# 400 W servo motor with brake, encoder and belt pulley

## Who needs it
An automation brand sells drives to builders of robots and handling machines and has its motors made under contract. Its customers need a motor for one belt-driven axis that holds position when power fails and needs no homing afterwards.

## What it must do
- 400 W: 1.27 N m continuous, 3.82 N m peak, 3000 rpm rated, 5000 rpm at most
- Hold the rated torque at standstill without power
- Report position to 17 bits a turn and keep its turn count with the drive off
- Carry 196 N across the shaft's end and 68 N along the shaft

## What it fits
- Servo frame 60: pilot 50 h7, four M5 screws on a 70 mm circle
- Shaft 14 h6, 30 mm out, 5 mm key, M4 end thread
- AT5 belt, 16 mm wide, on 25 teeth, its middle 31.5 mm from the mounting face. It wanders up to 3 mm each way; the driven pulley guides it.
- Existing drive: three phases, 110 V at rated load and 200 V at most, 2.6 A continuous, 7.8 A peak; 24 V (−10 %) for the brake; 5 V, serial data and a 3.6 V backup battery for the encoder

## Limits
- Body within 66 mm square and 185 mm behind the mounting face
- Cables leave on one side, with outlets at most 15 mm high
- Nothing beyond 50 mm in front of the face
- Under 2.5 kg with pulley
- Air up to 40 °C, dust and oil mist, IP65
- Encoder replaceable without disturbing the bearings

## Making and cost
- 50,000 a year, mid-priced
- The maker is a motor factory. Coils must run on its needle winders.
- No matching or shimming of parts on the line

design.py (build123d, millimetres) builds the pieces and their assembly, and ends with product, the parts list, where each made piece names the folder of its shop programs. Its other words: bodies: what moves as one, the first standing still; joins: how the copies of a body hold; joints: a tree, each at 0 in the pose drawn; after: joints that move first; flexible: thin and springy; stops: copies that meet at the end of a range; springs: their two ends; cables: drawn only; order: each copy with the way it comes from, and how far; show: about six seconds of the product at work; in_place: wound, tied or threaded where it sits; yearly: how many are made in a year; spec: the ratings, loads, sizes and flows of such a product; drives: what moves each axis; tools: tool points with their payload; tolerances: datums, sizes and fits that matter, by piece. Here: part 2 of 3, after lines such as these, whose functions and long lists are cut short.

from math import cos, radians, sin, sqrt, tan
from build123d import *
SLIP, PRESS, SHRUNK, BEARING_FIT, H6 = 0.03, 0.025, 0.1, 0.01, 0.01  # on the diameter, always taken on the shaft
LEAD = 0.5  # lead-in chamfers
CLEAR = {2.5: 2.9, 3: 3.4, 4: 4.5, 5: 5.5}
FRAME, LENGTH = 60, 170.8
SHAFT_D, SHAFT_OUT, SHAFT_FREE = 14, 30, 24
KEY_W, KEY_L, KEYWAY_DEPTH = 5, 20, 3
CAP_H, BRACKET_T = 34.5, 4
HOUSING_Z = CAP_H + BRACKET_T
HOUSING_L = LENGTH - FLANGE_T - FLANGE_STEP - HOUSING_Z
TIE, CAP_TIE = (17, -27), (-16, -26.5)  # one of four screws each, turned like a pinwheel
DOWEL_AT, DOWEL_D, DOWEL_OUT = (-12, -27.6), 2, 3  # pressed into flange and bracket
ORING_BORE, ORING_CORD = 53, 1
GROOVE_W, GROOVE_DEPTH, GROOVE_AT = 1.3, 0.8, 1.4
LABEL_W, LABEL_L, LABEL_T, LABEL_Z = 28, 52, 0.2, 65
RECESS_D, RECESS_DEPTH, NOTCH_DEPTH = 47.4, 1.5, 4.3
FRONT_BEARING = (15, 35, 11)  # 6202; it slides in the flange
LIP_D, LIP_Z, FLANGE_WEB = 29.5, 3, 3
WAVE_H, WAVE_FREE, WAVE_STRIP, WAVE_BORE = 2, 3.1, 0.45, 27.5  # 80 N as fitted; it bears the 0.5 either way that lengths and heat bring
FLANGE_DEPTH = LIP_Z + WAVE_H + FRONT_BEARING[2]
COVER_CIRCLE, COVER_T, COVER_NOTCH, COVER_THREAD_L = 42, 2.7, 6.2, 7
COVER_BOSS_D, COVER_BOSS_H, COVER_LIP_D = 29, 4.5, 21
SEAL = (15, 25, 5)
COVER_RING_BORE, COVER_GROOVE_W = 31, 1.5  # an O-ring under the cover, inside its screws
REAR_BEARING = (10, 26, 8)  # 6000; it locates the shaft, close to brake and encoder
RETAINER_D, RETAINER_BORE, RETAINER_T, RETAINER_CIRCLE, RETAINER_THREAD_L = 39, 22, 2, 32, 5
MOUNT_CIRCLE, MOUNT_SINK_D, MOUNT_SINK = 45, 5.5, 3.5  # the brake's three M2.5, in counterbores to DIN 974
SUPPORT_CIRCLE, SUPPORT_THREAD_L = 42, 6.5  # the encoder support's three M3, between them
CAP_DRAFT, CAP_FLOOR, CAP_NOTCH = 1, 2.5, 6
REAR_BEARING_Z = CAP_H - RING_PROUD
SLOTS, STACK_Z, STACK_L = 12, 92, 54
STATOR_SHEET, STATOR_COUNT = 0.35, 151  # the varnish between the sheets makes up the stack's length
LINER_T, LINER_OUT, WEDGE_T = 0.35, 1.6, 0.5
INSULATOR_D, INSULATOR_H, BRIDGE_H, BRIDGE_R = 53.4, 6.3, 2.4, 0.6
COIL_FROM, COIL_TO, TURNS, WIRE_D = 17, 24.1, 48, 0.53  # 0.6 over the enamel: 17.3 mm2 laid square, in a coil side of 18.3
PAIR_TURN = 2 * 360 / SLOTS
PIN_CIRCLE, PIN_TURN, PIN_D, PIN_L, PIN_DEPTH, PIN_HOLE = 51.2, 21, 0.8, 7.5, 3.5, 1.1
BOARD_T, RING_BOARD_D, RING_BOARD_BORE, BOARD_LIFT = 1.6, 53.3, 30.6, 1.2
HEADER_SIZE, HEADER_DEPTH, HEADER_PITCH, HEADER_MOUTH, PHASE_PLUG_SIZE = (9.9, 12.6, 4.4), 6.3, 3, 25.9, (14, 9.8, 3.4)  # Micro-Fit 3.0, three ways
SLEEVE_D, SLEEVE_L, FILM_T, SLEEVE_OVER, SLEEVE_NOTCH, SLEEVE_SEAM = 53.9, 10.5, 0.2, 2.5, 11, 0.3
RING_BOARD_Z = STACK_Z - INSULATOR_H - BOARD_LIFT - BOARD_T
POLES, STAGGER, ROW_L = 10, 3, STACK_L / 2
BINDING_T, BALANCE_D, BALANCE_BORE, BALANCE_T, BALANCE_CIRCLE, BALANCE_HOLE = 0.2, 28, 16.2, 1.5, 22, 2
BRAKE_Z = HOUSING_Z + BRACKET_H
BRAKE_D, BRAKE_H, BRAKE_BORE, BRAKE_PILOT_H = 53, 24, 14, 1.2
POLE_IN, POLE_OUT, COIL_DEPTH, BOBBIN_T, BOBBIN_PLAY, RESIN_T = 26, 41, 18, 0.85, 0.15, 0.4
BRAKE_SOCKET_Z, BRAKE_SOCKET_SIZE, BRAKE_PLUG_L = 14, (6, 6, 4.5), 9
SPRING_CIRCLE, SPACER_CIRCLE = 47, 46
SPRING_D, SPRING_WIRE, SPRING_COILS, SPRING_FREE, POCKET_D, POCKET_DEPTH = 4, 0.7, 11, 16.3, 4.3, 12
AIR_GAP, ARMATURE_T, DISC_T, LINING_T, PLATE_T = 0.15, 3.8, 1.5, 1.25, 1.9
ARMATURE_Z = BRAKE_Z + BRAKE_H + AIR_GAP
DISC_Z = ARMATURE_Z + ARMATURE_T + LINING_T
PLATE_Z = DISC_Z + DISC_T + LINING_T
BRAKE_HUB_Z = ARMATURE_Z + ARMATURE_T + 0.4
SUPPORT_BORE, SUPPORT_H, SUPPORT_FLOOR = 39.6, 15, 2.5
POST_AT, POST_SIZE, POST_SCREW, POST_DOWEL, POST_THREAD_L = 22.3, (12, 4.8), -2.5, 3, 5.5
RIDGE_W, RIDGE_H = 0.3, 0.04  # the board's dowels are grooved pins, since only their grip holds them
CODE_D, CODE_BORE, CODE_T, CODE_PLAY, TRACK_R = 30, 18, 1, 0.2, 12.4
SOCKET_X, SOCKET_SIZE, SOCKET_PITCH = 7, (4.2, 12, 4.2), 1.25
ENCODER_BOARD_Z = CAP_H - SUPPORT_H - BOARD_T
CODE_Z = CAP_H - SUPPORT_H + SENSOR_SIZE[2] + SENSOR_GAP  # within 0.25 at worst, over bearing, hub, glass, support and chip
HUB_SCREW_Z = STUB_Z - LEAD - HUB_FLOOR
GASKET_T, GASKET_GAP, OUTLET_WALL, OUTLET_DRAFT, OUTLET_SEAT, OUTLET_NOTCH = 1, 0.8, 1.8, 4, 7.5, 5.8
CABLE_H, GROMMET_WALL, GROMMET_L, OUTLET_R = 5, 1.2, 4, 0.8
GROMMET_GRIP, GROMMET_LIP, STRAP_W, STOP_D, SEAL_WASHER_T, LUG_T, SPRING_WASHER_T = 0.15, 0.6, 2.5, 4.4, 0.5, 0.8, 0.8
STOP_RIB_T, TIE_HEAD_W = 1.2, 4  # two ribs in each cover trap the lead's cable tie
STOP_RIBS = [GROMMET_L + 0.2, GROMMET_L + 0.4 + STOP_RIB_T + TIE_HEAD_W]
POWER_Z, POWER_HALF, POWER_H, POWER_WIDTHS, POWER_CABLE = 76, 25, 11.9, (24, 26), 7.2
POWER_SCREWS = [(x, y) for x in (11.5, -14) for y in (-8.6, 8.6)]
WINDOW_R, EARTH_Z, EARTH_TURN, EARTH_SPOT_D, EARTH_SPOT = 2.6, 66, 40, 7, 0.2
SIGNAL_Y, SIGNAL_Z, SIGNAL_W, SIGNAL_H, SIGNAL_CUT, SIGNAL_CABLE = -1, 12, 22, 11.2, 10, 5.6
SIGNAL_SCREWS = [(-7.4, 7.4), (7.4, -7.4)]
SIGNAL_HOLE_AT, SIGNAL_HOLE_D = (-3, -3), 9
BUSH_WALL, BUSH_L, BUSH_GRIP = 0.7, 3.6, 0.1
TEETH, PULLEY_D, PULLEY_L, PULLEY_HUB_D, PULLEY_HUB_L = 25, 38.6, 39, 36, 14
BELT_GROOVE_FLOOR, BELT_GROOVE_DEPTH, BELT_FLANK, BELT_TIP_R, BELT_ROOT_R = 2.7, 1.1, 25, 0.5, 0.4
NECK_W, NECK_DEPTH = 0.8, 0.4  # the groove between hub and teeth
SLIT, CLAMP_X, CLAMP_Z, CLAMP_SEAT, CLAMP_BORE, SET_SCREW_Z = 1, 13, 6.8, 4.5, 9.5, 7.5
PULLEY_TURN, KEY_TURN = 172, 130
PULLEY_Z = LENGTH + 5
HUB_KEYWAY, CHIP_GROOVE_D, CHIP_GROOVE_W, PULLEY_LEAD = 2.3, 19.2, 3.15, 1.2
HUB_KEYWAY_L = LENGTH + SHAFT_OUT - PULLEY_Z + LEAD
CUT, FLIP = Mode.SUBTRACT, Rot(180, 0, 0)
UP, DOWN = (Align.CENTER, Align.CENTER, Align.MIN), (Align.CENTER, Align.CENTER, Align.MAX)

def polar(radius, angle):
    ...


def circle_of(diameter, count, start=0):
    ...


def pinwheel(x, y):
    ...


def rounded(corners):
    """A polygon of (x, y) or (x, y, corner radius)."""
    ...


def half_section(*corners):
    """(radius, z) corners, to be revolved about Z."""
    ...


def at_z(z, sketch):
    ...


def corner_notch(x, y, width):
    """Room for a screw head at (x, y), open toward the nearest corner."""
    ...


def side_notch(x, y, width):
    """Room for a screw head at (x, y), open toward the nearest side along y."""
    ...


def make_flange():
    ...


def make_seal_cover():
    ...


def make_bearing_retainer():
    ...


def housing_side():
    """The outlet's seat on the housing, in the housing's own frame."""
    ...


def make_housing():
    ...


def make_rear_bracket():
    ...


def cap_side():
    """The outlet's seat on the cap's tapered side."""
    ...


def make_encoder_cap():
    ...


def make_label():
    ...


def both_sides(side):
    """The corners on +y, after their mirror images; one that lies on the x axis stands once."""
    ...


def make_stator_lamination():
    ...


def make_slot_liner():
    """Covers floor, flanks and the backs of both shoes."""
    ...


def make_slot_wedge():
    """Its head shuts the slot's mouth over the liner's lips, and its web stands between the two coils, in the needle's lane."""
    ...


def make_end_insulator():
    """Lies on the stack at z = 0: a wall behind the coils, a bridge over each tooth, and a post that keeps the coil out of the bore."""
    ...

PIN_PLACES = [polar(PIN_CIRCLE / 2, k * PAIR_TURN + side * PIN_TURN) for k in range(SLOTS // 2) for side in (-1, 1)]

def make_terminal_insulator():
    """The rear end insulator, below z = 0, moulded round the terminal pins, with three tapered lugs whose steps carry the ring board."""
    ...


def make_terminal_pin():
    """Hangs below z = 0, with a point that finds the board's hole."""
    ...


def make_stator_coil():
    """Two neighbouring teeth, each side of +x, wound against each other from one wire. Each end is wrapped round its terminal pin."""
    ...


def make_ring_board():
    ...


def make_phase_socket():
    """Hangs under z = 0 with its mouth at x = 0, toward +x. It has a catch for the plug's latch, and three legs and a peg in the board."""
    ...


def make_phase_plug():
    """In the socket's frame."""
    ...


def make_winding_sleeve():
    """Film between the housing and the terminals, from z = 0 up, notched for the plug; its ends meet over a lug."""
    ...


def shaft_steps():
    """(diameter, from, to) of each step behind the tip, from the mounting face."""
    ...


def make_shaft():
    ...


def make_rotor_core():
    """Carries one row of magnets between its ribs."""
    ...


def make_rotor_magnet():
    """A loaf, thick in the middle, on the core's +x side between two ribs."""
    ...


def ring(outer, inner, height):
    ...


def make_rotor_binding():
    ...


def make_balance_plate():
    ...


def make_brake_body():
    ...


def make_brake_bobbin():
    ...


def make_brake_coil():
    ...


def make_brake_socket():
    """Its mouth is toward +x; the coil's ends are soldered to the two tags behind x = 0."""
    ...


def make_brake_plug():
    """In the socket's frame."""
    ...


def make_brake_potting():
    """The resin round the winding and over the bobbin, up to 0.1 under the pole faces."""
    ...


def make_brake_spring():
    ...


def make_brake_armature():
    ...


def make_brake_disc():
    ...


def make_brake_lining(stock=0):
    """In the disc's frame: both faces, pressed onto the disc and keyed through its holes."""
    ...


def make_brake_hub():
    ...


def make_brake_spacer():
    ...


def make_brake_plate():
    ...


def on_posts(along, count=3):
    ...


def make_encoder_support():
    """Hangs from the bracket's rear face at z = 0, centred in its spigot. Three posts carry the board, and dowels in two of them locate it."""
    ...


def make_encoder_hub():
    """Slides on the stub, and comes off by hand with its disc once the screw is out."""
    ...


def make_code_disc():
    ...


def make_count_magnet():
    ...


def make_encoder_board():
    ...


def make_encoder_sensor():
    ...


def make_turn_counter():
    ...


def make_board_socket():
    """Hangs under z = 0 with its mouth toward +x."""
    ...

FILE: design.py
def make_board_plug():
    length, width, height = SOCKET_SIZE
    with BuildPart() as plug:
        with Locations((1.95, 0, -0.75)):
            Box(length + 1.5, width - 2.1, height - 1.5, align=DOWN)
            Box(length + 1.5, 1.9, height - 0.75, align=DOWN)  # key and latch
    return plug.part


# ---------------------------------------------------------------- outlets and plugs


def power_plan(inset=0):
    front, rear, half = POWER_WIDTHS[0] / 2 - inset, POWER_WIDTHS[1] / 2 - inset, POWER_HALF - inset
    radius = 1.2 if inset else 2
    return rounded([(half, front, radius), (1.5, front, 1), (-0.5, rear, radius), (-half, rear, radius), (-half, -rear, radius), (-0.5, -rear, radius), (1.5, -front, 1), (half, -front, radius)])


def signal_plan(inset=0):
    half = SIGNAL_W / 2 - inset
    cut, radius = SIGNAL_W - SIGNAL_CUT - inset * sqrt(2) - half, 1.2 if inset else 2
    return rounded([(half, cut, radius), (cut, half, radius), (-half, half, radius), (-half, -half, radius), (half, -half, radius)])


def power_notches(width):
    return [(side_notch if x > 0 else corner_notch)(x, y, width) for x, y in POWER_SCREWS]


def signal_notches(width):
    return [corner_notch(x, y, width) for x, y in SIGNAL_SCREWS]


def power_tail(inset=0):
    """What the sloped tail takes off the power cover, seen from the side."""
    low, high = OUTLET_SEAT - inset, POWER_H - inset
    return Plane.XZ * rounded([(-POWER_HALF - 1, low), (1.5 - POWER_HALF + inset / 3, low), (7 - POWER_HALF + inset / 3, high), (7 - POWER_HALF, POWER_H + 1), (-POWER_HALF - 1, POWER_H + 1)])


POWER_MOUTH = Plane((POWER_HALF, 0, 0), x_dir=(0, 1, 0), z_dir=(1, 0, 0))
SIGNAL_MOUTH = Plane(((SIGNAL_W - SIGNAL_CUT) / 2, (SIGNAL_W - SIGNAL_CUT) / 2, 0), x_dir=(-1, 1, 0), z_dir=(1, 1, 0))


def mouth_outline(cable):
    r = cable / 2 + GROMMET_WALL
    with BuildSketch() as sketch:
        with BuildLine():
            shoulder = polar(r, 3)
            foot = shoulder[0] + (CABLE_H + shoulder[1]) * tan(radians(3))
            Polyline((-shoulder[0], CABLE_H + shoulder[1]), (-foot, 0), (foot, 0), (shoulder[0], CABLE_H + shoulder[1]))
            ThreePointArc((shoulder[0], CABLE_H + shoulder[1]), (0, CABLE_H + r), (-shoulder[0], CABLE_H + shoulder[1]))
        make_face()
    return sketch.sketch


def outlet_skin(plan, height, notches, screws, tail=None):
    with BuildPart() as skin:
        extrude(plan(), amount=height, taper=OUTLET_DRAFT)
        fillet(skin.edges().group_by(Axis.Z)[-1], OUTLET_R)
        for notch in notches(OUTLET_NOTCH):
            extrude(at_z(OUTLET_SEAT, notch), amount=height - OUTLET_SEAT, taper=-2, mode=CUT)
        if tail:
            extrude(tail(), amount=20, both=True, mode=CUT)
        with Locations(*screws):
            Cylinder(STOP_D / 2, GASKET_GAP, align=DOWN)  # reaches through the gasket and sets its squeeze
            Hole(CLEAR[2.5] / 2)
    return skin.part


def outlet_room(plan, height, notches, screws, tail=None):
    with BuildPart() as room:
        extrude(plan(OUTLET_WALL), amount=height - OUTLET_WALL, taper=OUTLET_DRAFT)
        for notch in notches(OUTLET_NOTCH + 2.6):
            extrude(at_z(OUTLET_SEAT - OUTLET_WALL, notch), amount=height - OUTLET_SEAT, taper=-2, mode=CUT)
        if tail:
            extrude(tail(OUTLET_WALL), amount=20, both=True, mode=CUT)
        # a column round each screw, joined to the wall
        for x, y in screws:
            extrude((side_notch if tail else corner_notch)(x, y, OUTLET_NOTCH - 0.2), amount=OUTLET_SEAT - 1, taper=-1.5, mode=CUT)
    return room.part


def stop_ribs(mouth, cable):
    """Two forks that hang from the cover's roof astride the lead, one each side of its cable tie."""
    lean = POWER_H * tan(radians(0.6))
    with BuildPart() as ribs:
        for start in STOP_RIBS:
            end = start + STOP_RIB_T
            extrude(Plane.YZ * rounded([(1, -start - lean), (POWER_H, -start), (POWER_H, -end), (1, lean - end)]), amount=POWER_HALF, both=True)
        extrude(mouth_outline(cable - 2 * GROMMET_WALL), amount=POWER_HALF, dir=(0, 0, -1), mode=CUT)
    return mouth * ribs.part


POWER_SHAPE = (power_plan, POWER_H, power_notches, POWER_SCREWS, power_tail)
SIGNAL_SHAPE = (signal_plan, SIGNAL_H, signal_notches, SIGNAL_SCREWS)


def outlet_cover(shape, mouth, cable):
    with BuildPart() as cover:
        add(outlet_skin(*shape))
        add(outlet_room(*shape) - stop_ribs(mouth, cable), mode=CUT)
        extrude(mouth * mouth_outline(cable), amount=GROMMET_L - 1, dir=-mouth.z_dir, mode=CUT)
    return cover.part


def make_power_cover():
    return outlet_cover(POWER_SHAPE, POWER_MOUTH, POWER_CABLE)


def make_signal_cover():
    return outlet_cover(SIGNAL_SHAPE, SIGNAL_MOUTH, SIGNAL_CABLE)


def grommet(cable):
    """Squeezed by a fifth between the cover's mouth and the lead, from z = 0 inward. The wall lies between its lip and its collar."""
    wall = OUTLET_WALL + 0.6
    with BuildPart() as part:
        extrude(mouth_outline(cable + 2 * GROMMET_GRIP), amount=GROMMET_L, dir=(0, 0, -1))
        extrude(mouth_outline(cable + 2 * GROMMET_LIP), amount=GROMMET_LIP, dir=(0, 0, 1))
        with BuildSketch(Plane.XY.offset(-wall)):
            RectangleRounded(cable + 2 * GROMMET_WALL + 2.4, CABLE_H + cable / 2 + GROMMET_WALL + GROMMET_GRIP, 1, align=(Align.CENTER, Align.MIN))
        extrude(amount=wall - GROMMET_L)
        with Locations((0, CABLE_H)):
            Hole(cable / 2 - GROMMET_GRIP)
    return part.part


def make_power_grommet():
    return grommet(POWER_CABLE)


def make_signal_grommet():
    return grommet(SIGNAL_CABLE)


def make_signal_bush():
    """Keeps the wires off the edges of the cap's hole; its rim, at z = 0, lies within the gasket."""
    r, length = SIGNAL_HOLE_D / 2, BUSH_WALL + BUSH_L
    with BuildPart() as bush:
        revolve(half_section((r - BUSH_WALL, 0), (r + BUSH_WALL, 0), (r + BUSH_WALL, BUSH_WALL), (r + BUSH_GRIP / 2, BUSH_WALL), (r + BUSH_GRIP / 2, length), (r - BUSH_WALL, length)), Axis.Z)
    return bush.part


def make_power_gasket():
    with BuildPart() as gasket:
        with BuildSketch():
            add(power_plan())
            add(rounded(both_sides([(7.6, 6.4, 2), (4, 9, 2), (-9.5, 9, 2), (-12, 4.3, 2), (-21.8, 4.3, 2)])), mode=CUT)  # clears both windows and the earth lug
            with Locations(*POWER_SCREWS):
                Circle(STOP_D / 2, mode=CUT)
        extrude(amount=GASKET_T)
    return gasket.part


def make_signal_gasket():
    with BuildPart() as gasket:
        with BuildSketch():
            add(signal_plan())
            with Locations(SIGNAL_HOLE_AT):
                Circle(SIGNAL_HOLE_D / 2 + 1, mode=CUT)
            with Locations(*SIGNAL_SCREWS):
                Circle(STOP_D / 2, mode=CUT)
        extrude(amount=GASKET_T)
    return gasket.part


def make_earth_lug():
    with BuildPart() as lug:
        add(ring(5.6, 3.2, LUG_T))
        with Locations((3.4, 0)):
            Box(2.4, 2.4, LUG_T, align=UP)
        with Locations(Pos(5.6, 0, 1.7) * Rot(0, 90, 0)):
            Cylinder(1.4, 3)
    return lug.part


def plug_nose(columns, rows, length, floor):
    """The mating end of a plug with contacts at 4.2 mm: body from x = 0, silos beyond it, latch on top."""
    width, height = columns * 4.2 + 1.2, rows * 4.2 + 1.2
    with BuildPart() as nose:
        with Locations((length / 2, 0, floor)):
            Box(length, width, height, align=UP)
        with BuildSketch(Plane.YZ.offset(length)):
            with Locations((0, floor + height / 2)):
                with GridLocations(4.2, 4.2, columns, rows):
                    RectangleRounded(3.7, 3.7, 0.7)
                    Rectangle(2.2, 2.2, mode=CUT)
        extrude(amount=9.6)
        top = floor + height
        extrude(Plane.XZ * rounded([(length - 4, top), (length - 2.5, top), (length - 2.5, top + 2), (length + 4, top + 2), (length + 4, top + 0.9), (length + 6.5, top + 2.2), (length + 6.5, top + 3.2),
                                    (1, top + 3.8), (1, top + 2.6), (length - 4, top + 2)]), amount=1.8, both=True)
    return nose.part


def make_power_plug():
    with BuildPart() as plug:
        add(plug_nose(3, 2, 10.5, 0))
        with Locations((0.6, 0)):
            Box(1.2, 16, 9.6, align=UP)
    return plug.part


def make_signal_plug():
    with BuildPart() as plug:
        # clamp shell
        extrude(Plane.XZ * rounded([(0, 3), (7, 3), (13, 0), (20, 0), (20, 17), (13, 17), (7, 14), (0, 14)]), amount=9.5, both=True)
        with Locations((20, 0, 0), (20, 0, 17)):
            Box(4, 12, 2, mode=CUT)
        # its two clamp screws, put in from opposite sides
        with Locations((3.5, -6, 14), Pos(3.5, 6, 3) * FLIP):
            Cylinder(2.3, 1.5, align=UP)
            with Locations((0, 0, 1.5)):
                Box(2.6, 0.6, 1.8, mode=CUT)
                Box(0.6, 2.6, 1.8, mode=CUT)
        for y, z in ((6, 14), (-6, 1.5)):
            extrude(Pos(3.5, y, z) * hex_socket(4.5), amount=1.5)
        with Locations((20, 0)):
            add(plug_nose(3, 3, 12, 1.6))
    return plug.part


# ---------------------------------------------------------------- pulley


def pulley_blank():
    r, hub, bore, keyway_end = PULLEY_D / 2, PULLEY_HUB_D / 2, SHAFT_D / 2, HUB_KEYWAY_L
    neck = [(hub, PULLEY_HUB_L - NECK_W), (hub - NECK_DEPTH, PULLEY_HUB_L - NECK_W), (hub - NECK_DEPTH, PULLEY_HUB_L)]
    outside = [(hub - LEAD, 0), (hub, LEAD), *neck, (r - 0.4, PULLEY_HUB_L), (r, PULLEY_HUB_L + 0.4), (r, PULLEY_L - 0.4), (r - 0.4, PULLEY_L)]
    chips = [(bore, keyway_end + CHIP_GROOVE_W), (CHIP_GROOVE_D / 2, keyway_end + CHIP_GROOVE_W), (CHIP_GROOVE_D / 2, keyway_end), (bore, keyway_end)]  # the broach runs out here
    return outside, [(bore + 0.7, PULLEY_L), (bore, PULLEY_L - 0.7), *chips, (bore, PULLEY_LEAD), (bore + PULLEY_LEAD, 0)]


def pulley_teeth():
    """AT5 grooves, 0.2 wider than the belt's teeth, with rounded tips."""
    floor, flare = PULLEY_D / 2 - BELT_GROOVE_DEPTH, 2 * BELT_GROOVE_DEPTH * tan(radians(BELT_FLANK))
    with BuildSketch() as teeth:
        Circle(PULLEY_D / 2)
        with PolarLocations(0, TEETH):
            add(rounded(both_sides([(floor, BELT_GROOVE_FLOOR / 2, BELT_ROOT_R), (floor + 2 * BELT_GROOVE_DEPTH, BELT_GROOVE_FLOOR / 2 + flare)])), mode=CUT)
        fillet([v for v in teeth.vertices() if Vector(v).length > PULLEY_D / 2 - 0.01], BELT_TIP_R)
    return teeth.sketch


def make_pulley():
    outside, inside = pulley_blank()
    with BuildPart() as pulley:
        revolve(half_section(*outside, *inside), Axis.Z)
        extrude(pulley_teeth(), amount=PULLEY_L, mode=Mode.INTERSECT)
        # the slit, and the cross cut that frees the threaded jaw from the teeth
        Box(PULLEY_D, SLIT, PULLEY_HUB_L, align=(Align.MIN, Align.CENTER, Align.MIN), mode=CUT)
        with Locations((0, SLIT / 2, PULLEY_HUB_L)):
            Box(PULLEY_D + 2, PULLEY_D, SLIT, align=(Align.CENTER, Align.MAX, Align.MAX), mode=CUT)
        with Locations(Pos(CLAMP_X, CLAMP_SEAT, CLAMP_Z) * Rot(-90, 0, 0)):
            Cylinder(CLAMP_BORE / 2, PULLEY_D, align=UP, mode=CUT)
            Cylinder(CLEAR[5] / 2, CLAMP_SEAT, align=DOWN, mode=CUT)
            Cylinder(5 / 2, PULLEY_D, align=DOWN, mode=CUT)  # M5
        with Locations(Rot(0, 0, KEY_TURN)):
            Box(SHAFT_D / 2 + HUB_KEYWAY, KEY_W, HUB_KEYWAY_L + LEAD, align=(Align.MIN, Align.CENTER, Align.MIN), mode=CUT)  # DIN 6885
            with Locations(Pos(0, 0, SET_SCREW_Z) * Rot(0, 90, 0)):
                Cylinder(5 / 2, PULLEY_D, align=UP, mode=CUT)  # M5
    return pulley.part


# ---------------------------------------------------------------- standard parts


def shank(d, length):
    return [(0, -length), (0.38 * d, -length), (d / 2, 0.12 * d - length)]


def hex_socket(flats):
    with BuildSketch() as sketch:
        RegularPolygon(flats / 2, 6, major_radius=False)
    return sketch.sketch


def make_cap_screw(d, length):
    head, key = {2.5: (4.5, 2), 3: (5.5, 2.5), 4: (7, 3), 5: (8.5, 4)}[d]
    with BuildPart() as screw:
        revolve(half_section(*shank(d, length), (d / 2, 0), (head / 2, 0), (head / 2, 0.9 * d), (head / 2 - 0.1 * d, d), (0, d)), Axis.Z)
        extrude(at_z(d, hex_socket(key)), amount=-0.55 * d, mode=CUT)
    return screw.part


def make_pan_screw(d, length):
    head, height = {2: (4, 1.6), 2.5: (5, 2.1), 3: (5.6, 2.4)}[d]
    with BuildPart() as screw:
        revolve(half_section(*shank(d, length), (d / 2, 0), (head / 2, 0), (head / 2, height, 0.55 * height), (0, height)), Axis.Z)
        with BuildSketch(Plane.XY.offset(height)):
            Rectangle(1.05 * d, 0.25 * d)
            Rectangle(0.25 * d, 1.05 * d)
        extrude(amount=-0.55 * height, mode=CUT)
    return screw.part


def make_button_screw(d, length):
    head, height, key = {2.5: (4.7, 1.4, 1.5)}[d]
    with BuildPart() as screw:
        revolve(half_section(*shank(d, length), (d / 2, 0), (head / 2, 0), (head / 2, height, 0.85 * height), (0, height)), Axis.Z)
        extrude(at_z(height, hex_socket(key)), amount=-0.7 * height, mode=CUT)
    return screw.part


def make_set_screw(d, length):
    with BuildPart() as screw:
        revolve(half_section(*shank(d, length), (d / 2, 0), (0, 0)), Axis.Z)
        extrude(hex_socket(d / 2), amount=-0.6 * d, mode=CUT)
    return screw.part


def make_dowel(length):
    with BuildPart() as dowel:
        Cylinder(DOWEL_D / 2, length, align=UP)
        chamfer(dowel.edges().filter_by(GeomType.CIRCLE), 0.2)
    return dowel.part


def make_grooved_pin(length):
    """DIN 1474: the lower half is plain. Three grooves in the upper half throw up ridges, drawn as they sit in their hole."""
    with BuildPart() as pin:
        add(make_dowel(length))
        with BuildSketch(Plane.XY.offset(length / 2)):
            with PolarLocations(DOWEL_D / 2, 3):
                Rectangle(2 * RIDGE_H, RIDGE_W)
            Circle(DOWEL_D / 2 + RIDGE_H, mode=Mode.INTERSECT)
        extrude(amount=length / 2 - LEAD)
    return pin.part


def make_key():
    """In the shaft's frame: round at the keyway's end, square at the tip."""
    with BuildPart() as key:
        with BuildSketch(Plane.YZ.offset(SHAFT_D / 2 - KEYWAY_DEPTH)):
            with Locations((0, SHAFT_OUT)):
                SlotOverall(2 * KEY_L, KEY_W, rotation=90)
                Rectangle(2 * KEY_W, 2 * KEY_L, align=(Align.CENTER, Align.MIN), mode=CUT)
        extrude(amount=KEY_W)
    return key.part


def make_inner_ring(bore, outside, width):
    r, race = bore / 2, (bore + 0.32 * (outside - bore)) / 2
    with BuildPart() as inner:
        revolve(half_section((r, LEAD), (r + LEAD, 0), (race, 0), (race, width), (r + LEAD, width), (r, width - LEAD)), Axis.Z)
        with Locations((0, 0, width / 2)):
            Torus((bore + outside) / 4, 0.3 * (outside - bore) / 2 + 0.02, mode=CUT)  # the raceway
    return inner.part


def make_outer_ring(bore, outside, width, play=0):
    """With the balls' room and both seals, which lie a little below the faces."""
    r, race, rim = (outside - play) / 2, (bore + 0.32 * (outside - bore)) / 2 + 0.05, outside / 2 - 0.14 * (outside - bore)
    with BuildPart() as outer:
        revolve(half_section((race, 0.4), (rim, 0.4), (rim, 0), (r - LEAD, 0), (r, LEAD), (r, width - LEAD), (r - LEAD, width), (rim, width), (rim, width - 0.4), (race, width - 0.4)), Axis.Z)
        with Locations((0, 0, width / 2)):
            Torus((bore + outside) / 4, 0.3 * (outside - bore) / 2)
    return outer.part


def make_shaft_seal():
    r, case, width = SEAL[0] / 2, SEAL[1] / 2 + 0.05, SEAL[2]
    with BuildPart() as seal:
        revolve(half_section((case - 1.2, width), (case, width), (case, LEAD), (case - LEAD, 0), (r + 0.6, 0), (r + 0.6, width - 2.4), (r - 0.15, width - 1.3), (r + 0.7, width - 0.3),
                             (r + 2, width - 0.3, 0.5), (r + 1.7, 1.3), (case - 1.2, 1.3)), Axis.Z)
    return seal.part


def make_o_ring(bore):
    with BuildPart() as o_ring:
        Torus((bore + ORING_CORD) / 2 + 0.1, ORING_CORD / 2)
    return o_ring.part


def make_sealing_washer():
    return ring(5, 2.5, SEAL_WASHER_T)


def make_spring_washer():
    return ring(6.2, 3.1, SPRING_WASHER_T)


def make_cable_tie(cable):
    with BuildPart() as tie:
        add(at_z(-STRAP_W / 2, ring(cable + 1.8, cable, STRAP_W)))
        with Locations((cable / 2 + 1.7, 0)):
            Box(3, 3.4, TIE_HEAD_W)
    return tie.part


def make_wave_washer():
    """Three waves, drawn 0.2 higher than their room."""
    strip, inner, outer = WAVE_STRIP, WAVE_BORE / 2, FRONT_BEARING[1] / 2 - 0.4
    rise = WAVE_H + 0.2 - strip

    def wave(radius, z):
        return Edge.make_spline([Vector(*polar(radius, a), z - 0.1 + rise * (1 + cos(radians(3 * a))) / 2) for a in range(0, 360, 10)], periodic=True)

    edges = [wave(inner, 0), wave(outer, 0), wave(outer, strip), wave(inner, strip)]
    with BuildPart() as washer:
        add(Solid(Shell([Face.make_surface_from_curves(a, b) for a, b in zip(edges, edges[1:] + edges[:1])])).fix())
    return washer.part


# ---------------------------------------------------------------- places

FACE = Pos(0, 0, LENGTH)
SHAFT_PLACE = FACE * Rot(0, 0, PULLEY_TURN + KEY_TURN)
PULLEY_PLACE = Pos(0, 0, PULLEY_Z) * Rot(0, 0, PULLEY_TURN)
POWER_SEAT = Pos(0, 0, HOUSING_Z) * housing_side().location
SIGNAL_SEAT = cap_side().location
POWER_PLACE, SIGNAL_PLACE = POWER_SEAT * Pos(0, 0, GASKET_GAP), SIGNAL_SEAT * Pos(0, 0, GASKET_GAP)
POWER_SCREW_SEATS = [POWER_PLACE * Pos(x, y, OUTLET_SEAT) for x, y in POWER_SCREWS]
SIGNAL_SCREW_SEATS = [SIGNAL_PLACE * Pos(x, y, OUTLET_SEAT) for x, y in SIGNAL_SCREWS]
POWER_PLUG_PLACE = Pos(80.5, 19.5, 0) * Rot(0, 0, -68)
SIGNAL_PLUG_PLACE = Pos(42, 76, 0) * Rot(0, 0, 255)
COIL_Z = BRAKE_Z + BRAKE_H - COIL_DEPTH
PHASE_SOCKET_PLACE, BRAKE_SOCKET_PLACE = Pos(HEADER_MOUTH, 0, RING_BOARD_Z), Pos(POLE_OUT / 2, 0, BRAKE_Z + BRAKE_SOCKET_Z)
EARTH_PLACE = POWER_SEAT * Pos(EARTH_Z - POWER_Z, 0, -EARTH_SPOT) * Rot(0, 0, -EARTH_TURN)
TIE_PLACE = Pos(0, CABLE_H, -(sum(STOP_RIBS) + STOP_RIB_T) / 2)
ORING_ZS = [HOUSING_Z + HOUSING_L - GROOVE_AT - GROOVE_W / 2, HOUSING_Z + GROOVE_AT + GROOVE_W / 2, CAP_H - GROOVE_AT - GROOVE_W / 2]
SPRING_PLACES, SPACER_PLACES = circle_of(SPRING_CIRCLE, 6, 30), circle_of(SPACER_CIRCLE, 3, 60)

if __name__ == "__main__":
    stator_lamination, liner, wedge, coil, pin = make_stator_lamination(), make_slot_liner(), make_slot_wedge(), make_stator_coil(), make_terminal_pin()
    core, magnet, balance_plate = make_rotor_core(), make_rotor_magnet(), make_balance_plate()
    spring, spacer, o_ring = make_brake_spring(), make_brake_spacer(), make_o_ring(ORING_BORE)
    tie_screw, cap_screw, plate_screw, support_screw = [make_cap_screw(3, length) for length in (12, 40, 16, 8)]
    mounting_screw, outlet_screw, board_screw, button_screw = make_cap_screw(2.5, 10), make_pan_screw(2.5, 12), make_pan_screw(2, 6), make_button_screw(2.5, 6)
    sealing_washer, short_dowel, grooved_pin = make_sealing_washer(), make_dowel(2 * DOWEL_OUT), make_grooved_pin(2 * DOWEL_OUT)
    assembly = Compound(children=[
        Pos(0, 0, HOUSING_Z) * make_housing(),  # Housing-1
        FACE * make_flange(),  # Flange-1
        Pos(0, 0, HOUSING_Z) * make_rear_bracket(),  # Rear bracket-1
        make_encoder_cap(),  # Encoder cap-1
        FACE * make_seal_cover(),  # Seal cover-1
        Pos(0, 0, LENGTH + COVER_BOSS_H - SEAL[2]) * make_shaft_seal(),  # Shaft seal-1
        Pos(0, 0, LENGTH - RECESS_DEPTH + GROOVE_DEPTH / 2) * make_o_ring(COVER_RING_BORE),  # Cover O-ring-1
        Pos(0, 0, LENGTH - FLANGE_DEPTH) * make_outer_ring(*FRONT_BEARING, BEARING_FIT),  # Front bearing outer ring-1
        Pos(0, 0, LENGTH - FLANGE_DEPTH) * make_inner_ring(*FRONT_BEARING),  # Front bearing inner ring-1
        Pos(0, 0, REAR_BEARING_Z - RETAINER_T) * make_bearing_retainer(),  # Bearing retainer-1
        Pos(0, 0, REAR_BEARING_Z) * make_outer_ring(*REAR_BEARING, BEARING_FIT),  # Rear bearing outer ring-1
        Pos(0, 0, REAR_BEARING_Z) * make_inner_ring(*REAR_BEARING),  # Rear bearing inner ring-1
        Pos(0, 0, LENGTH - LIP_Z - WAVE_H) * make_wave_washer(),  # Wave washer-1
        *[Pos(0, 0, z) * o_ring for z in ORING_ZS],  # O-ring
        Pos(*DOWEL_AT, HOUSING_Z + HOUSING_L - DOWEL_OUT) * short_dowel,  # Front dowel-1
        Pos(*DOWEL_AT, CAP_H - DOWEL_OUT) * make_dowel(BRACKET_T + 2 * DOWEL_OUT),  # Rear dowel-1
        Pos(0, -FRAME / 2, LABEL_Z) * Rot(90, 0, 0) * make_label(),  # Label-1
        *[Pos(0, 0, STACK_Z + k * STACK_L / STATOR_COUNT) * stator_lamination for k in range(STATOR_COUNT)],  # Stator lamination
        *[Pos(0, 0, STACK_Z - LINER_OUT) * Rot(0, 0, k * 360 / SLOTS) * liner for k in range(SLOTS)],  # Slot liner
        *[Pos(0, 0, STACK_Z - LINER_OUT) * Rot(0, 0, k * 360 / SLOTS) * wedge for k in range(SLOTS)],  # Slot wedge
        Pos(0, 0, STACK_Z + STACK_L) * make_end_insulator(),  # End insulator-1
        Pos(0, 0, STACK_Z) * make_terminal_insulator(),  # Terminal insulator-1
        *[Pos(x, y, STACK_Z - INSULATOR_H + PIN_DEPTH) * pin for x, y in PIN_PLACES],  # Terminal pin
        *[Pos(0, 0, STACK_Z) * Rot(0, 0, k * PAIR_TURN) * coil for k in range(SLOTS // 2)],  # Stator coil
        Pos(0, 0, RING_BOARD_Z) * make_ring_board(),  # Ring board-1
        PHASE_SOCKET_PLACE * make_phase_socket(),  # Phase socket-1
        PHASE_SOCKET_PLACE * make_phase_plug(),  # Phase plug-1
        Pos(0, 0, RING_BOARD_Z - SLEEVE_OVER) * make_winding_sleeve(),  # Winding sleeve-1
        SHAFT_PLACE * make_shaft(),  # Shaft-1
        *[Pos(0, 0, STACK_Z + row * ROW_L) * Rot(0, 0, row * STAGGER) * core for row in (0, 1)],  # Rotor core
        *[Pos(0, 0, STACK_Z + row * ROW_L) * Rot(0, 0, row * STAGGER + k * 360 / POLES) * magnet for row in (0, 1) for k in range(POLES)],  # Rotor magnet
        Pos(0, 0, STACK_Z) * make_rotor_binding(),  # Rotor binding-1
        *[Pos(0, 0, z) * balance_plate for z in (STACK_Z + STACK_L, STACK_Z - BALANCE_T)],  # Balance plate
        Pos(0, 0, BRAKE_HUB_Z) * make_brake_hub(),  # Brake hub-1
        Pos(0, 0, BRAKE_Z) * make_brake_body(),  # Brake body-1
        Pos(0, 0, COIL_Z) * make_brake_bobbin(),  # Brake bobbin-1
        Pos(0, 0, COIL_Z + BOBBIN_T) * make_brake_coil(),  # Brake coil-1
        BRAKE_SOCKET_PLACE * make_brake_socket(),  # Brake socket-1
        BRAKE_SOCKET_PLACE * make_brake_plug(),  # Brake plug-1
        Pos(0, 0, COIL_Z) * make_brake_potting(),  # Brake potting-1
        *[Pos(x, y, BRAKE_Z + BRAKE_H - POCKET_DEPTH) * spring for x, y in SPRING_PLACES],  # Brake spring
        Pos(0, 0, ARMATURE_Z) * make_brake_armature(),  # Brake armature-1
        Pos(0, 0, DISC_Z) * make_brake_disc(),  # Brake disc-1
        Pos(0, 0, DISC_Z) * make_brake_lining(),  # Brake lining-1
        *[Pos(x, y, BRAKE_Z + BRAKE_H) * spacer for x, y in SPACER_PLACES],  # Brake spacer
        Pos(0, 0, PLATE_Z) * make_brake_plate(),  # Brake plate-1
        Pos(0, 0, CAP_H) * make_encoder_support(),  # Encoder support-1
        *[Pos(x, y, CAP_H - SUPPORT_H - DOWEL_OUT) * grooved_pin for x, y in on_posts(POST_DOWEL, 2)],  # Board dowel
        Pos(0, 0, REAR_BEARING_Z) * make_encoder_hub(),  # Encoder hub-1
        Pos(0, 0, CODE_Z) * make_code_disc(),  # Code disc-1
        Pos(0, 0, CODE_Z) * make_count_magnet(),  # Count magnet-1

        Pos(0, 0, ENCODER_BOARD_Z) * make_encoder_board(),  # Encoder board-1
        Pos(0, TRACK_R, ENCODER_BOARD_Z + BOARD_T) * make_encoder_sensor(),  # Encoder sensor-1
        Pos(0, 0, ENCODER_BOARD_Z + BOARD_T) * make_turn_counter(),  # Turn counter-1
        Pos(SOCKET_X, 0, ENCODER_BOARD_Z) * make_board_socket(),  # Board socket-1
        Pos(SOCKET_X, 0, ENCODER_BOARD_Z) * make_board_plug(),  # Board plug-1
        POWER_SEAT * make_power_gasket(),  # Power gasket-1
        POWER_PLACE * make_power_cover(),  # Power cover-1
        POWER_PLACE * POWER_MOUTH.location * make_power_grommet(),  # Power grommet-1
        POWER_PLACE * POWER_MOUTH.location * TIE_PLACE * make_cable_tie(POWER_CABLE),  # Power cable tie-1
        EARTH_PLACE * make_earth_lug(),  # Earth lug-1
        EARTH_PLACE * Pos(0, 0, LUG_T) * make_spring_washer(),  # Earth washer-1
        POWER_PLUG_PLACE * make_power_plug(),  # Power plug-1
        SIGNAL_SEAT * Pos(*SIGNAL_HOLE_AT, BUSH_WALL) * FLIP * make_signal_bush(),  # Signal bush-1
        SIGNAL_SEAT * make_signal_gasket(),  # Signal gasket-1
        SIGNAL_PLACE * make_signal_cover(),  # Signal cover-1
        SIGNAL_PLACE * SIGNAL_MOUTH.location * make_signal_grommet(),  # Signal grommet-1
        SIGNAL_PLACE * SIGNAL_MOUTH.location * TIE_PLACE * make_cable_tie(SIGNAL_CABLE),  # Signal cable tie-1
        SIGNAL_PLUG_PLACE * make_signal_plug(),  # Signal plug-1
        SHAFT_PLACE * make_key(),  # Key-1
        PULLEY_PLACE * make_pulley(),  # Pulley-1
        PULLEY_PLACE * Pos(CLAMP_X, CLAMP_SEAT, CLAMP_Z) * Rot(-90, 0, 0) * make_cap_screw(5, 14),  # Clamp screw-1
        PULLEY_PLACE * Rot(0, 0, KEY_TURN) * Pos(SHAFT_D / 2 - KEYWAY_DEPTH + KEY_W + 6, 0, SET_SCREW_Z) * Rot(0, 90, 0) * make_set_screw(5, 6),  # Set screw-1
        *[Pos(x, y, LENGTH - NOTCH_DEPTH) * tie_screw for x, y in pinwheel(*TIE)],  # Flange screw
        *[Pos(x, y, CAP_H) * FLIP * tie_screw for x, y in pinwheel(*TIE)],  # Bracket screw
        *[Pos(x, y, CAP_NOTCH) * FLIP * cap_screw for x, y in pinwheel(*CAP_TIE)],  # Cap screw
        *[Pos(x, y, LENGTH) * button_screw for x, y in circle_of(COVER_CIRCLE, 3)],  # Seal cover screw
        *[Pos(x, y, REAR_BEARING_Z - RETAINER_T) * FLIP * button_screw for x, y in circle_of(RETAINER_CIRCLE, 3, 60)],  # Retainer screw
        *[Pos(x, y, PLATE_Z + PLATE_T) * plate_screw for x, y in SPACER_PLACES],  # Brake plate screw
        *[Pos(x, y, CAP_H + MOUNT_SINK) * FLIP * mounting_screw for x, y in circle_of(MOUNT_CIRCLE, 3, 60)],  # Brake mounting screw
        *[Pos(x, y, CAP_H - SUPPORT_FLOOR) * FLIP * support_screw for x, y in circle_of(SUPPORT_CIRCLE, 3)],  # Support screw
        Pos(0, 0, HUB_SCREW_Z) * FLIP * make_cap_screw(4, 10),  # Encoder hub screw-1
        *[Pos(x, y, ENCODER_BOARD_Z) * FLIP * board_screw for x, y in on_posts(POST_SCREW)],  # Board screw
        *[seat * sealing_washer for seat in POWER_SCREW_SEATS + SIGNAL_SCREW_SEATS],  # Sealing washer
        *[seat * Pos(0, 0, SEAL_WASHER_T) * outlet_screw for seat in POWER_SCREW_SEATS],  # Power cover screw
        *[seat * Pos(0, 0, SEAL_WASHER_T) * outlet_screw for seat in SIGNAL_SCREW_SEATS],  # Signal cover screw
        EARTH_PLACE * Pos(0, 0, LUG_T + SPRING_WASHER_T) * make_pan_screw(3, 5),  # Earth screw-1
    ])


# ---------------------------------------------------------------- product


def copies(piece, count):
    return [f"{piece}-{k + 1}" for k in range(count)]


def made(piece, material, finish, **more):
    return {piece: {"folder": piece.lower().replace(" ", "_"), "material": material, "finish": finish, **more}}


def put(pieces, way, travel):
    return {"put": [pieces] if isinstance(pieces, str) else pieces, "from": list(way), "travel": travel}


def one_by_one(pieces, way, travel):
    return [put(piece, way, travel) for piece in pieces]


def band(diameter, z, size):
    """The tolerance of a round seat about z."""
    return {"at": [0, 0, z], "d": diameter, "size": size}


def shaft_band(name, size):
    d, low, high = shaft_steps()[name]
    return band(d, (low + high) / 2, size)


def lead(d, finish, *points, place=Location()):
    """A cable through (point, direction) pairs."""
    return {"d": d, "finish": finish, "through": [["frame", *on(place, *point)] for point in points]}


def on(place, point, way):
    """A point and a direction of a placed piece, in the motor's frame."""
    start = (place * Pos(point)).position
    return [round(v, 2) for v in start], [round(v, 3) for v in ((place * Pos(Vector(point) + Vector(way))).position - start).normalized()]


FRONT, REAR, SIDE = (0, 0, 1), (0, 0, -1), (1, 0, 0)
SIGNAL_WAY = on(SIGNAL_SEAT, (0, 0, 0), FRONT)[1]
STATOR, ROTOR, MAGNETS = copies("Stator lamination", STATOR_COUNT), copies("Rotor core", 2), copies("Rotor magnet", 2 * POLES)
COILS, PINS, LINERS, WEDGES = copies("Stator coil", SLOTS // 2), copies("Terminal pin", SLOTS), copies("Slot liner", SLOTS), copies("Slot wedge", SLOTS)
JACKET_IN = STOP_RIBS[1] + STOP_RIB_T + 0.2
CABLE_X, JACKET_Z = FRAME / 2 + GASKET_GAP + CABLE_H, POWER_Z + POWER_HALF - JACKET_IN
SIGNAL_JACKET = SIGNAL_PLACE * SIGNAL_MOUTH.location * Pos(0, CABLE_H, -JACKET_IN)
PHASE_PLUG_X, PHASE_PLUG_Z = HEADER_MOUTH - HEADER_DEPTH + PHASE_PLUG_SIZE[0], RING_BOARD_Z - HEADER_SIZE[2] / 2
POWER_CORES = {"U": "red plastic", "V": "white plastic", "W": "black plastic", "earth": "#9bbf2a plastic", "brake +": "yellow plastic", "brake -": "blue plastic"}


def in_jacket(core):
    """Where a core enters the power lead; the six lie in a ring."""
    x, y = polar(1.6, 60 * ["U", "V", "earth", "brake -", "brake +", "W"].index(core))
    return (CABLE_X + x, y, JACKET_Z), FRONT


def phase_wire(phase, pin):
    y = pin * HEADER_PITCH
    return lead(1.5, POWER_CORES[phase], ((PHASE_PLUG_X, y, PHASE_PLUG_Z), SIDE), ((PHASE_PLUG_X + 4.2, 0.7 * y, PHASE_PLUG_Z + 4.6), (-0.15, -0.2 * pin, 1)), in_jacket(phase))


def brake_wire(core, pin):
    """From its plug, over the earth screw and past the phases."""
    x, z = POLE_OUT / 2 + 1.2 + BRAKE_PLUG_L, BRAKE_Z + BRAKE_SOCKET_Z
    return lead(1.2, POWER_CORES[core], ((x, pin, z), SIDE), ((x + 5.2, pin, z + 5.2), FRONT), ((CABLE_X + 0.7 * pin, -4.7, PHASE_PLUG_Z), FRONT), in_jacket(core))


def signal_pair(finish, pin, y):
    mouth = (SOCKET_X + SOCKET_SIZE[0] / 2 + 2.7, pin * SOCKET_PITCH, ENCODER_BOARD_Z - SOCKET_SIZE[2] / 2)
    x0, y0 = SIGNAL_HOLE_AT
    return lead(1.4, finish, (mouth, SIDE), on(SIGNAL_SEAT, (x0 - 1.8 + y / sqrt(2), y0 - 1.8 - y / sqrt(2), 0), FRONT), on(SIGNAL_JACKET, (-y, 0, 0), FRONT))


product = {
    "name": "AC servo motor 400 W with brake, absolute encoder and timing pulley",
    "yearly": 50000,
    "pieces": {
        **made("Housing", "aluminium 6063-T6", "black paint"),
        **made("Flange", "aluminium A380", "aluminium"),
        **made("Rear bracket", "aluminium A380", "black paint"),
        **made("Encoder cap", "aluminium A380", "black paint"),
        **made("Seal cover", "aluminium A380", "black paint"),
        **made("Bearing retainer", "steel DC01", "zinc steel"),
        **made("Label", "PET", "#c9cacb plastic"),
        **made("Stator lamination", "electrical steel M270-35A", "steel"),  # bought annealed and coated with insulating bonding varnish
        **made("Slot liner", "PET", "#e8e2cc plastic"),
        **made("Slot wedge", "PET", "#e8e2cc plastic"),
        **made("Winding sleeve", "PC V0", "#e8e2cc plastic"),  # flame-retardant insulating film
        **made("End insulator", "PBT-GF30 V0", "#d9d2b8 plastic"),
        **made("Terminal insulator", "PBT-GF30 V0", "#d9d2b8 plastic"),
        **made("Ring board", "FR4", "green plastic"),
        **made("Shaft", "steel C45", "steel"),
        **made("Rotor core", "sintered steel", "steel"),  # soft magnetic iron
        **made("Balance plate", "brass C260", "brass"),
        **made("Brake hub", "sintered steel", "blackened steel"),
        **made("Brake body", "sintered steel", "steel"),  # soft magnetic iron
        **made("Brake bobbin", "PBT-GF30 V0", "#d9d2b8 plastic"),
        **made("Brake spring", "spring steel", "steel"),
        **made("Brake armature", "steel DC01", "steel"),
        **made("Brake disc", "steel DC01", "steel"),
        **made("Brake lining", "bakelite", "#4a3a2c plastic"),  # phenolic friction compound, static friction 0.4 or more
        **made("Brake spacer", "free-cutting steel 11SMnPb30", "blackened steel"),
        **made("Brake plate", "steel DC01", "steel"),
        **made("Encoder support", "aluminium A380", "aluminium"),
        **made("Encoder hub", "aluminium 6061-T6", "aluminium"),
        **made("Encoder board", "FR4", "green plastic"),
        **made("Power cover", "PBT-GF30 V0", "black plastic"),
        **made("Signal cover", "PBT-GF30 V0", "black plastic"),
        **made("Power gasket", "rubber NBR", "black rubber"),
        **made("Signal gasket", "rubber NBR", "black rubber"),
        **made("Power grommet", "rubber NBR", "black rubber"),
        **made("Signal grommet", "rubber NBR", "black rubber"),
        **made("Pulley", "steel C45", "nickel"),
        "Stator coil": {"bought": f"enamelled copper wire {WIRE_D} mm class F, two teeth of {TURNS} turns", "material": "copper", "finish": "copper", "grams": 25.5},
        "Terminal pin": {"bought": "tinned bronze terminal pin 0.8 x 7.5", "material": "phosphor bronze", "finish": "tin", "grams": 0.03},
        "Phase socket": {"bought": "3-way header 3 mm, side entry, 600 V 8.5 A, Micro-Fit 43650-0300", "material": "PA6", "finish": "black plastic", "grams": 0.7},
        "Phase plug": {"bought": "3-way keyed plug 3 mm with latch, 600 V 8.5 A, Micro-Fit 43645-0300", "material": "PA6", "finish": "black plastic", "grams": 0.5},
        "Brake socket": {"bought": "2-way socket 2 mm with solder tags, 100 V 2 A", "material": "PA6", "finish": "white plastic", "grams": 0.2},
        "Brake plug": {"bought": "2-way keyed plug 2 mm with latch, 100 V 2 A", "material": "PA6", "finish": "white plastic", "grams": 0.2},
        "Rotor magnet": {"bought": "arc magnet NdFeB N45SH, nickel plated, 27 long", "material": "steel", "finish": "nickel", "grams": 3.5},  # NdFeB, north and south out in turn
        "Rotor binding": {"bought": "glass fibre banding tape 0.2 mm", "material": "glass", "finish": "#c9b878 plastic", "grams": 1.7},
        "Brake coil": {"bought": "enamelled copper wire 0.21 mm, 1670 turns, brake coil 24 V 6.5 W", "material": "copper", "finish": "copper", "grams": 55},
        "Brake potting": {"bought": "epoxy potting resin", "material": "resin", "finish": "#2a2420 plastic", "grams": 1.5},
        "Code disc": {"bought": "reflective glass code disc 30 x 18 x 1, absolute 17 bit", "material": "glass", "finish": "clear", "grams": 1.1},
        "Count magnet": {"bought": "ring magnet NdFeB 14 x 8 x 2, magnetised across", "material": "steel", "finish": "nickel", "grams": 1.6},
        "Encoder sensor": {"bought": "reflective optical encoder sensor chip 3.3 V with its own LED", "material": "resin", "finish": "black plastic", "grams": 0.1},
        "Turn counter": {"bought": "magnetic turn counter chip, 10 uA from a 3.6 V battery", "material": "resin", "finish": "black plastic", "grams": 0.1},
        "Board socket": {"bought": "7-way socket 1.25 mm, side entry, JST SM07B-GHS", "material": "PA6", "finish": "white plastic", "grams": 0.3},
        "Board plug": {"bought": "7-way keyed plug 1.25 mm, JST GHR-07V", "material": "PA6", "finish": "white plastic", "grams": 0.2},
        "Power plug": {"bought": "6-way keyed plug 4.2 mm, 600 V 9 A, Mini-Fit", "material": "PA6", "finish": "black plastic", "grams": 4},
        "Signal plug": {"bought": "9-way keyed plug 4.2 mm with clamp shell, Mini Mate-N-Lok", "material": "PA6", "finish": "black plastic", "grams": 10},
        "Signal bush": {"bought": "rubber cable bush for a 9 mm hole", "material": "rubber NBR", "finish": "black rubber", "grams": 0.1},
        "Earth lug": {"bought": "ring terminal M3 for 0.5 mm2", "material": "copper", "finish": "tin", "grams": 0.3},
        "Shaft seal": {"bought": "rotary shaft seal 15 x 25 x 5 FKM", "material": "rubber FKM", "finish": "#7a4030 rubber", "grams": 3},
        "Wave washer": {"bought": f"wave spring washer for a 35 mm bearing, bore {WAVE_BORE}, {WAVE_FREE} free, 80 N at {WAVE_H}", "material": "spring steel", "finish": "blackened steel", "flexible": True, "grams": 1.1},
        "Key": {"bought": "parallel key DIN 6885 5 x 5 x 20", "material": "steel C45", "finish": "steel", "grams": 3.8},
        # Both bearings are 2RS with clearance C3, which leaves play when they are pressed on and warm, and have grease for 150 C.
        "Front bearing outer ring": {"bought": "BEARING 6202"},
        "Front bearing inner ring": {"bought": "BEARING 6202"},
        "Rear bearing outer ring": {"bought": "BEARING 6000"},
        "Rear bearing inner ring": {"bought": "BEARING 6000"},
        "O-ring": {"bought": "ORING 53x1", "material": "rubber NBR"},
        "Cover O-ring": {"bought": "ORING 31x1", "material": "rubber NBR"},
        "Sealing washer": {"bought": "nylon sealing washer 2.5 x 5 x 0.5, captive on an M2.5 thread", "material": "PA6", "finish": "black plastic", "grams": 0.01},
        "Earth washer": {"bought": "spring washer DIN 127 B 3", "material": "spring steel", "finish": "zinc steel", "grams": 0.1},
        "Power cable tie": {"bought": "nylon cable tie 2.5 x 100, heat stabilised", "material": "PA6", "finish": "white plastic", "grams": 0.1},
        "Signal cable tie": {"bought": "nylon cable tie 2.5 x 100, heat stabilised", "material": "PA6", "finish": "white plastic", "grams": 0.1},
        "Front dowel": {"bought": "ISO2338 2x6"},
        "Rear dowel": {"bought": "ISO2338 2x10"},
        "Board dowel": {"bought": "grooved pin DIN 1474 2 x 6, 2.15 over its ridges", "material": "steel", "finish": "steel", "grams": 0.15},
        "Clamp screw": {"bought": "ISO4762 M5x14", "finish": "stainless steel"},
        "Set screw": {"bought": "ISO4026 M5x6", "finish": "blackened steel"},
        "Flange screw": {"bought": "ISO4762 M3x12", "finish": "blackened steel"},
        "Bracket screw": {"bought": "ISO4762 M3x12", "finish": "blackened steel"},
        "Cap screw": {"bought": "ISO4762 M3x40", "finish": "blackened steel"},
        "Seal cover screw": {"bought": "ISO7380 M2.5x6", "finish": "blackened steel"},
        "Retainer screw": {"bought": "ISO7380 M2.5x6"},
        "Brake plate screw": {"bought": "ISO4762 M3x16"},
        "Brake mounting screw": {"bought": "ISO4762 M2.5x10"},
        "Support screw": {"bought": "ISO4762 M3x8"},
        "Encoder hub screw": {"bought": "ISO4762 M4x10", "finish": "stainless steel"},  # A4, so that it leads none of the brake's stray field to the turn counter
        "Board screw": {"bought": "ISO7045 M2x6"},
        "Power cover screw": {"bought": "ISO7045 M2.5x12", "finish": "blackened steel"},
        "Signal cover screw": {"bought": "ISO7045 M2.5x12", "finish": "blackened steel"},
        "Earth screw": {"bought": "ISO7045 M3x5"},
    },
    "bodies": {
        "frame": ["Housing-1"],
        # The brake disc turns with the rotor, but also floats 0.1 along its square hub when the brake opens
        "rotor": ["Shaft-1", *ROTOR, *MAGNETS, "Rotor binding-1", *copies("Balance plate", 2), "Front bearing inner ring-1", "Rear bearing inner ring-1", "Brake hub-1", "Brake disc-1",
                  "Brake lining-1", "Encoder hub-1", "Encoder hub screw-1", "Code disc-1", "Count magnet-1", "Key-1", "Pulley-1", "Clamp screw-1", "Set screw-1"],
        "armature": ["Brake armature-1"],
    },
    "joins": [
        *[[lower, upper, "glue"] for lower, upper in zip(STATOR, STATOR[1:])],  # bonding varnish
        *[[sheet, "Housing-1", "press"] for sheet in STATOR],  # the housing is shrunk on at 145 C
        *[[liner, STATOR[0], "glue"] for liner in LINERS],  # impregnating varnish, here and in the next four lines
        *[[wedge, liner, "glue"] for wedge, liner in zip(WEDGES, LINERS)],
        ["End insulator-1", STATOR[-1], "glue"],
        ["Terminal insulator-1", STATOR[0], "glue"],
        *[[coil, "End insulator-1", "glue"] for coil in COILS],
        ["Winding sleeve-1", "Terminal insulator-1", "glue"],  # neutral silicone, after the varnish is baked
        *[["Terminal insulator-1", pin, "overmould"] for pin in PINS],
        *[[pin, COILS[k // 2], "solder"] for k, pin in enumerate(PINS)],
        *[[piece, "Ring board-1", "solder"] for piece in [*PINS, "Phase socket-1"]],
        *[[piece, "Shaft-1", "press"] for piece in [*ROTOR, "Brake hub-1", "Front bearing inner ring-1", "Rear bearing inner ring-1"]],
        *[[magnet, ROTOR[k // POLES], "glue"] for k, magnet in enumerate(MAGNETS)],
        *[[plate, core, "glue"] for plate, core in zip(copies("Balance plate", 2), ROTOR[::-1])],  # with the magnets' epoxy
        *[["Rotor binding-1", magnet, "glue"] for magnet in MAGNETS],
        ["Brake lining-1", "Brake disc-1", "overmould"],
        *[["Brake potting-1", piece, "glue"] for piece in ("Brake body-1", "Brake bobbin-1", "Brake coil-1", "Brake socket-1")],
        ["Brake coil-1", "Brake bobbin-1", "linked"],
        ["Brake socket-1", "Brake coil-1", "solder"],
        ["Code disc-1", "Encoder hub-1", "glue"],
        ["Count magnet-1", "Encoder hub-1", "glue"],
        *[[pin, "Encoder support-1", "press"] for pin in copies("Board dowel", 2)],
        ["Encoder sensor-1", "Encoder board-1", "solder"],
        ["Turn counter-1", "Encoder board-1", "solder"],
        ["Board socket-1", "Encoder board-1", "solder"],
        *[[f"{name} plug-1", f"{name} socket-1", "press"] for name in ("Board", "Phase", "Brake")],  # its contacts grip and a latch locks it
        ["Shaft seal-1", "Seal cover-1", "press"],
        ["Signal bush-1", "Encoder cap-1", "press"],
        ["Front dowel-1", "Flange-1", "press"],
        ["Rear dowel-1", "Rear bracket-1", "press"],
        ["Label-1", "Housing-1", "glue"],
        ["Pulley-1", "Shaft-1", "clamp"],
        # medium thread locker, on the screws that turn and on those that are shut in with rotor or encoder
        ["Encoder hub screw-1", "Shaft-1", "glue"],
        *[[screw, "Pulley-1", "glue"] for screw in ("Clamp screw-1", "Set screw-1")],
        *[[screw, "Rear bracket-1", "glue"] for screw in copies("Retainer screw", 3) + copies("Support screw", 3)],
        *[[screw, "Encoder support-1", "glue"] for screw in copies("Board screw", 3)],
        *[[screw, "Brake body-1", "glue"] for screw in copies("Brake plate screw", 3) + copies("Brake mounting screw", 3)],
    ],
    "joints": [
        {"name": "shaft", "type": "hinge", "on": "frame", "moves": "rotor", "at": [0, 0, LENGTH], "axis": [0, 0, 1], "after": {"brake": AIR_GAP}},
        {"name": "brake", "type": "slide", "on": "frame", "moves": "armature", "at": [0, 0, ARMATURE_Z], "axis": [0, 0, -1], "range": [0, AIR_GAP]},
    ],
    "stops": [{"joint": "brake", "at": 0, "between": ["Brake armature-1", "Brake lining-1"]}, {"joint": "brake", "at": AIR_GAP, "between": ["Brake armature-1", "Brake body-1"]}],
    "springs": [{"copy": f"Brake spring-{k + 1}", "from": ["frame", [x, y, BRAKE_Z + BRAKE_H - POCKET_DEPTH]], "to": ["armature", [x, y, ARMATURE_Z]]} for k, (x, y) in enumerate(SPRING_PLACES)],
    # The closed brake holds 2 faces x 154 N x 0.4 x 17.8 mm = 2.2 N m. Against these 154 N its coil pulls 380 N cold. At 120 C and 21.6 V it pulls 290 N,
    # and still 165 N when wear has opened the gap to 0.25.
    "drives": [
        {"joint": "shaft", "by": ["Stator coil-1", "Rotor magnet-1"], "rated": 1.27, "peak": 3.82, "speed": 5000 * 6, "brake": True},
    ],
    "tools": [{"on": "Pulley-1", "at": [0, 0, PULLEY_Z + (PULLEY_HUB_L + PULLEY_L) / 2], "payload_kg": 6.9}],
    # Supply rails, all from the drive and its cabinet:
    #   motor    three phases, 110 V, 2.6 A rated and 7.8 A peak; power plug, cores U, V and W of 0.5 mm2, phase plug, ring board, four teeth a phase in star;
    #            the drive has the fuses and cuts off at overload
    #   earth    power plug, green and yellow core, lug under the earth screw on a bare seat of the housing
    #   brake    24 V DC, 0.27 A, through the drive's brake relay and the stop contact, with a surge absorber; power plug, yellow and blue cores, brake plug, brake coil
    #   encoder  5 V, 0.1 A, and an RS-485 pair to the drive's encoder input; signal plug, board plug, a diode against swapped leads, encoder board, which feeds the sensor
    #   backup   3.6 V battery, 10 uA, for the turn counter while the 5 V are off; signal plug, third pair; the processor watches its voltage
    # The stop button cuts the drive's power stage and the brake's 24 V, so that the springs close the brake.
    "cables": [
        lead(POWER_CABLE, "black rubber", ((CABLE_X, 0, JACKET_Z), FRONT), ((CABLE_X, 0, 106), FRONT), ((48, 23, 131), (0.5, 0.85, 0)), ((62, 48, 112), (0.3, 0.5, -0.8)), ((76, 82, 72), (0.25, 0.55, -0.8)),
             ((82, 94, 40), (0, -0.1, -1)), ((72, 68, 12), (-0.3, -0.9, -0.3)), on(POWER_PLUG_PLACE, (-12, 0, 4.8), SIDE)),
        *[lead(1.5, finish, ((-12, 1.7 * (k % 3 - 1), 3.9 + 1.8 * (k // 3)), SIDE), ((0, 4.2 * (k % 3 - 1), 2.7 + 4.2 * (k // 3)), SIDE), place=POWER_PLUG_PLACE) for k, finish in enumerate(POWER_CORES.values())],
        phase_wire("U", 0),
        phase_wire("V", 1),
        phase_wire("W", -1),
        lead(1.5, POWER_CORES["earth"], on(EARTH_PLACE, (7.1, 0, 1.7), SIDE), ((CABLE_X - 0.8, 5.4, PHASE_PLUG_Z), (0.1, -0.2, 1)), in_jacket("earth")),
        brake_wire("brake +", 1),
        brake_wire("brake -", -1),
        lead(SIGNAL_CABLE, "black rubber", on(SIGNAL_JACKET, (0, 0, 0), FRONT), on(SIGNAL_JACKET, (0, 0, JACKET_IN + 0.5), FRONT), ((51, -18, 37), (0.9, -0.05, 0.45)), ((72.5, -11.5, 39), (0.85, 0.45, -0.25)),
             ((91, 1, 26), (0.65, 0.55, -0.55)), ((105, 18, 12), (0.4, 0.8, -0.5)), ((108, 41, 3), (-0.1, 1, -0.05)), ((102, 78, 3), (-0.25, 1, 0)), ((72, 104, 3), (-1, 0, 0)), on(SIGNAL_PLUG_PLACE, (0, 0, 8.5), SIDE)),
        signal_pair("red plastic", 2.5, 1.5),  # 5 V and ground, pins 1 and 2
        signal_pair("blue plastic", 0.5, 0),  # data, pins 3 and 4
        signal_pair("green plastic", -1.5, -1.5),  # battery, pins 5 and 6
    ],
    "order": [
        {"group": "ring board", "steps": [{"put": ["Ring board-1"]}, put("Phase socket-1", REAR, 5)]},
        {"group": "terminals", "steps": [{"put": ["Terminal insulator-1"]}, put(PINS, REAR, 5)]},  # in the insulator's mould
        {"group": "stator", "steps": [
            {"put": [STATOR[0]]},
            *one_by_one(STATOR[1:], FRONT, 5),
            put(LINERS, FRONT, 59),
            put("End insulator-1", FRONT, 10),
            put("@terminals", REAR, 10),
            *[{"put": [coil], "in_place": "wound"} for coil in COILS],
            put(WEDGES, FRONT, 64),
            put("@ring board", REAR, 10),
            put("Winding sleeve-1", REAR, 18)]},
        {"group": "rotor", "steps": [
            {"put": ["Shaft-1"]},
            *one_by_one(["Balance plate-1", *ROTOR[::-1]], REAR, 124),
            *[put(magnet, (*polar(1, k // POLES * STAGGER + k * 360 / POLES), 0), 5) for k, magnet in enumerate(MAGNETS)],
            put("Balance plate-2", REAR, 70),
            {"put": ["Rotor binding-1"], "in_place": "wound"},
            put("Brake hub-1", REAR, 55)]},
        {"group": "disc", "steps": [{"put": ["Brake disc-1"]}, put("Brake lining-1", FRONT, 5)]},  # in the lining's press
        {"group": "brake coil", "steps": [{"put": ["Brake bobbin-1"]}, {"put": ["Brake coil-1"], "in_place": "wound"}, put("Brake socket-1", SIDE, 5)]},
        {"group": "brake", "steps": [
            {"put": ["Brake body-1"]},
            put("@brake coil", FRONT, 20),
            {"put": ["Brake potting-1"], "in_place": "poured"},
            put(copies("Brake spring", 6), FRONT, 15),
            put(copies("Brake spacer", 3), FRONT, 10),
            put("Brake armature-1", FRONT, 10),
            put("@disc", FRONT, 10),
            put("Brake plate-1", FRONT, 10),
            put(copies("Brake plate screw", 3), FRONT, 20)]},
        {"group": "rear", "steps": [
            {"put": ["Rear bracket-1"]},
            put(["O-ring-2", "Rear dowel-1"], FRONT, 15),
            put("O-ring-3", REAR, 10),
            put("@brake", FRONT, 10),
            put(copies("Brake mounting screw", 3), REAR, 25)]},
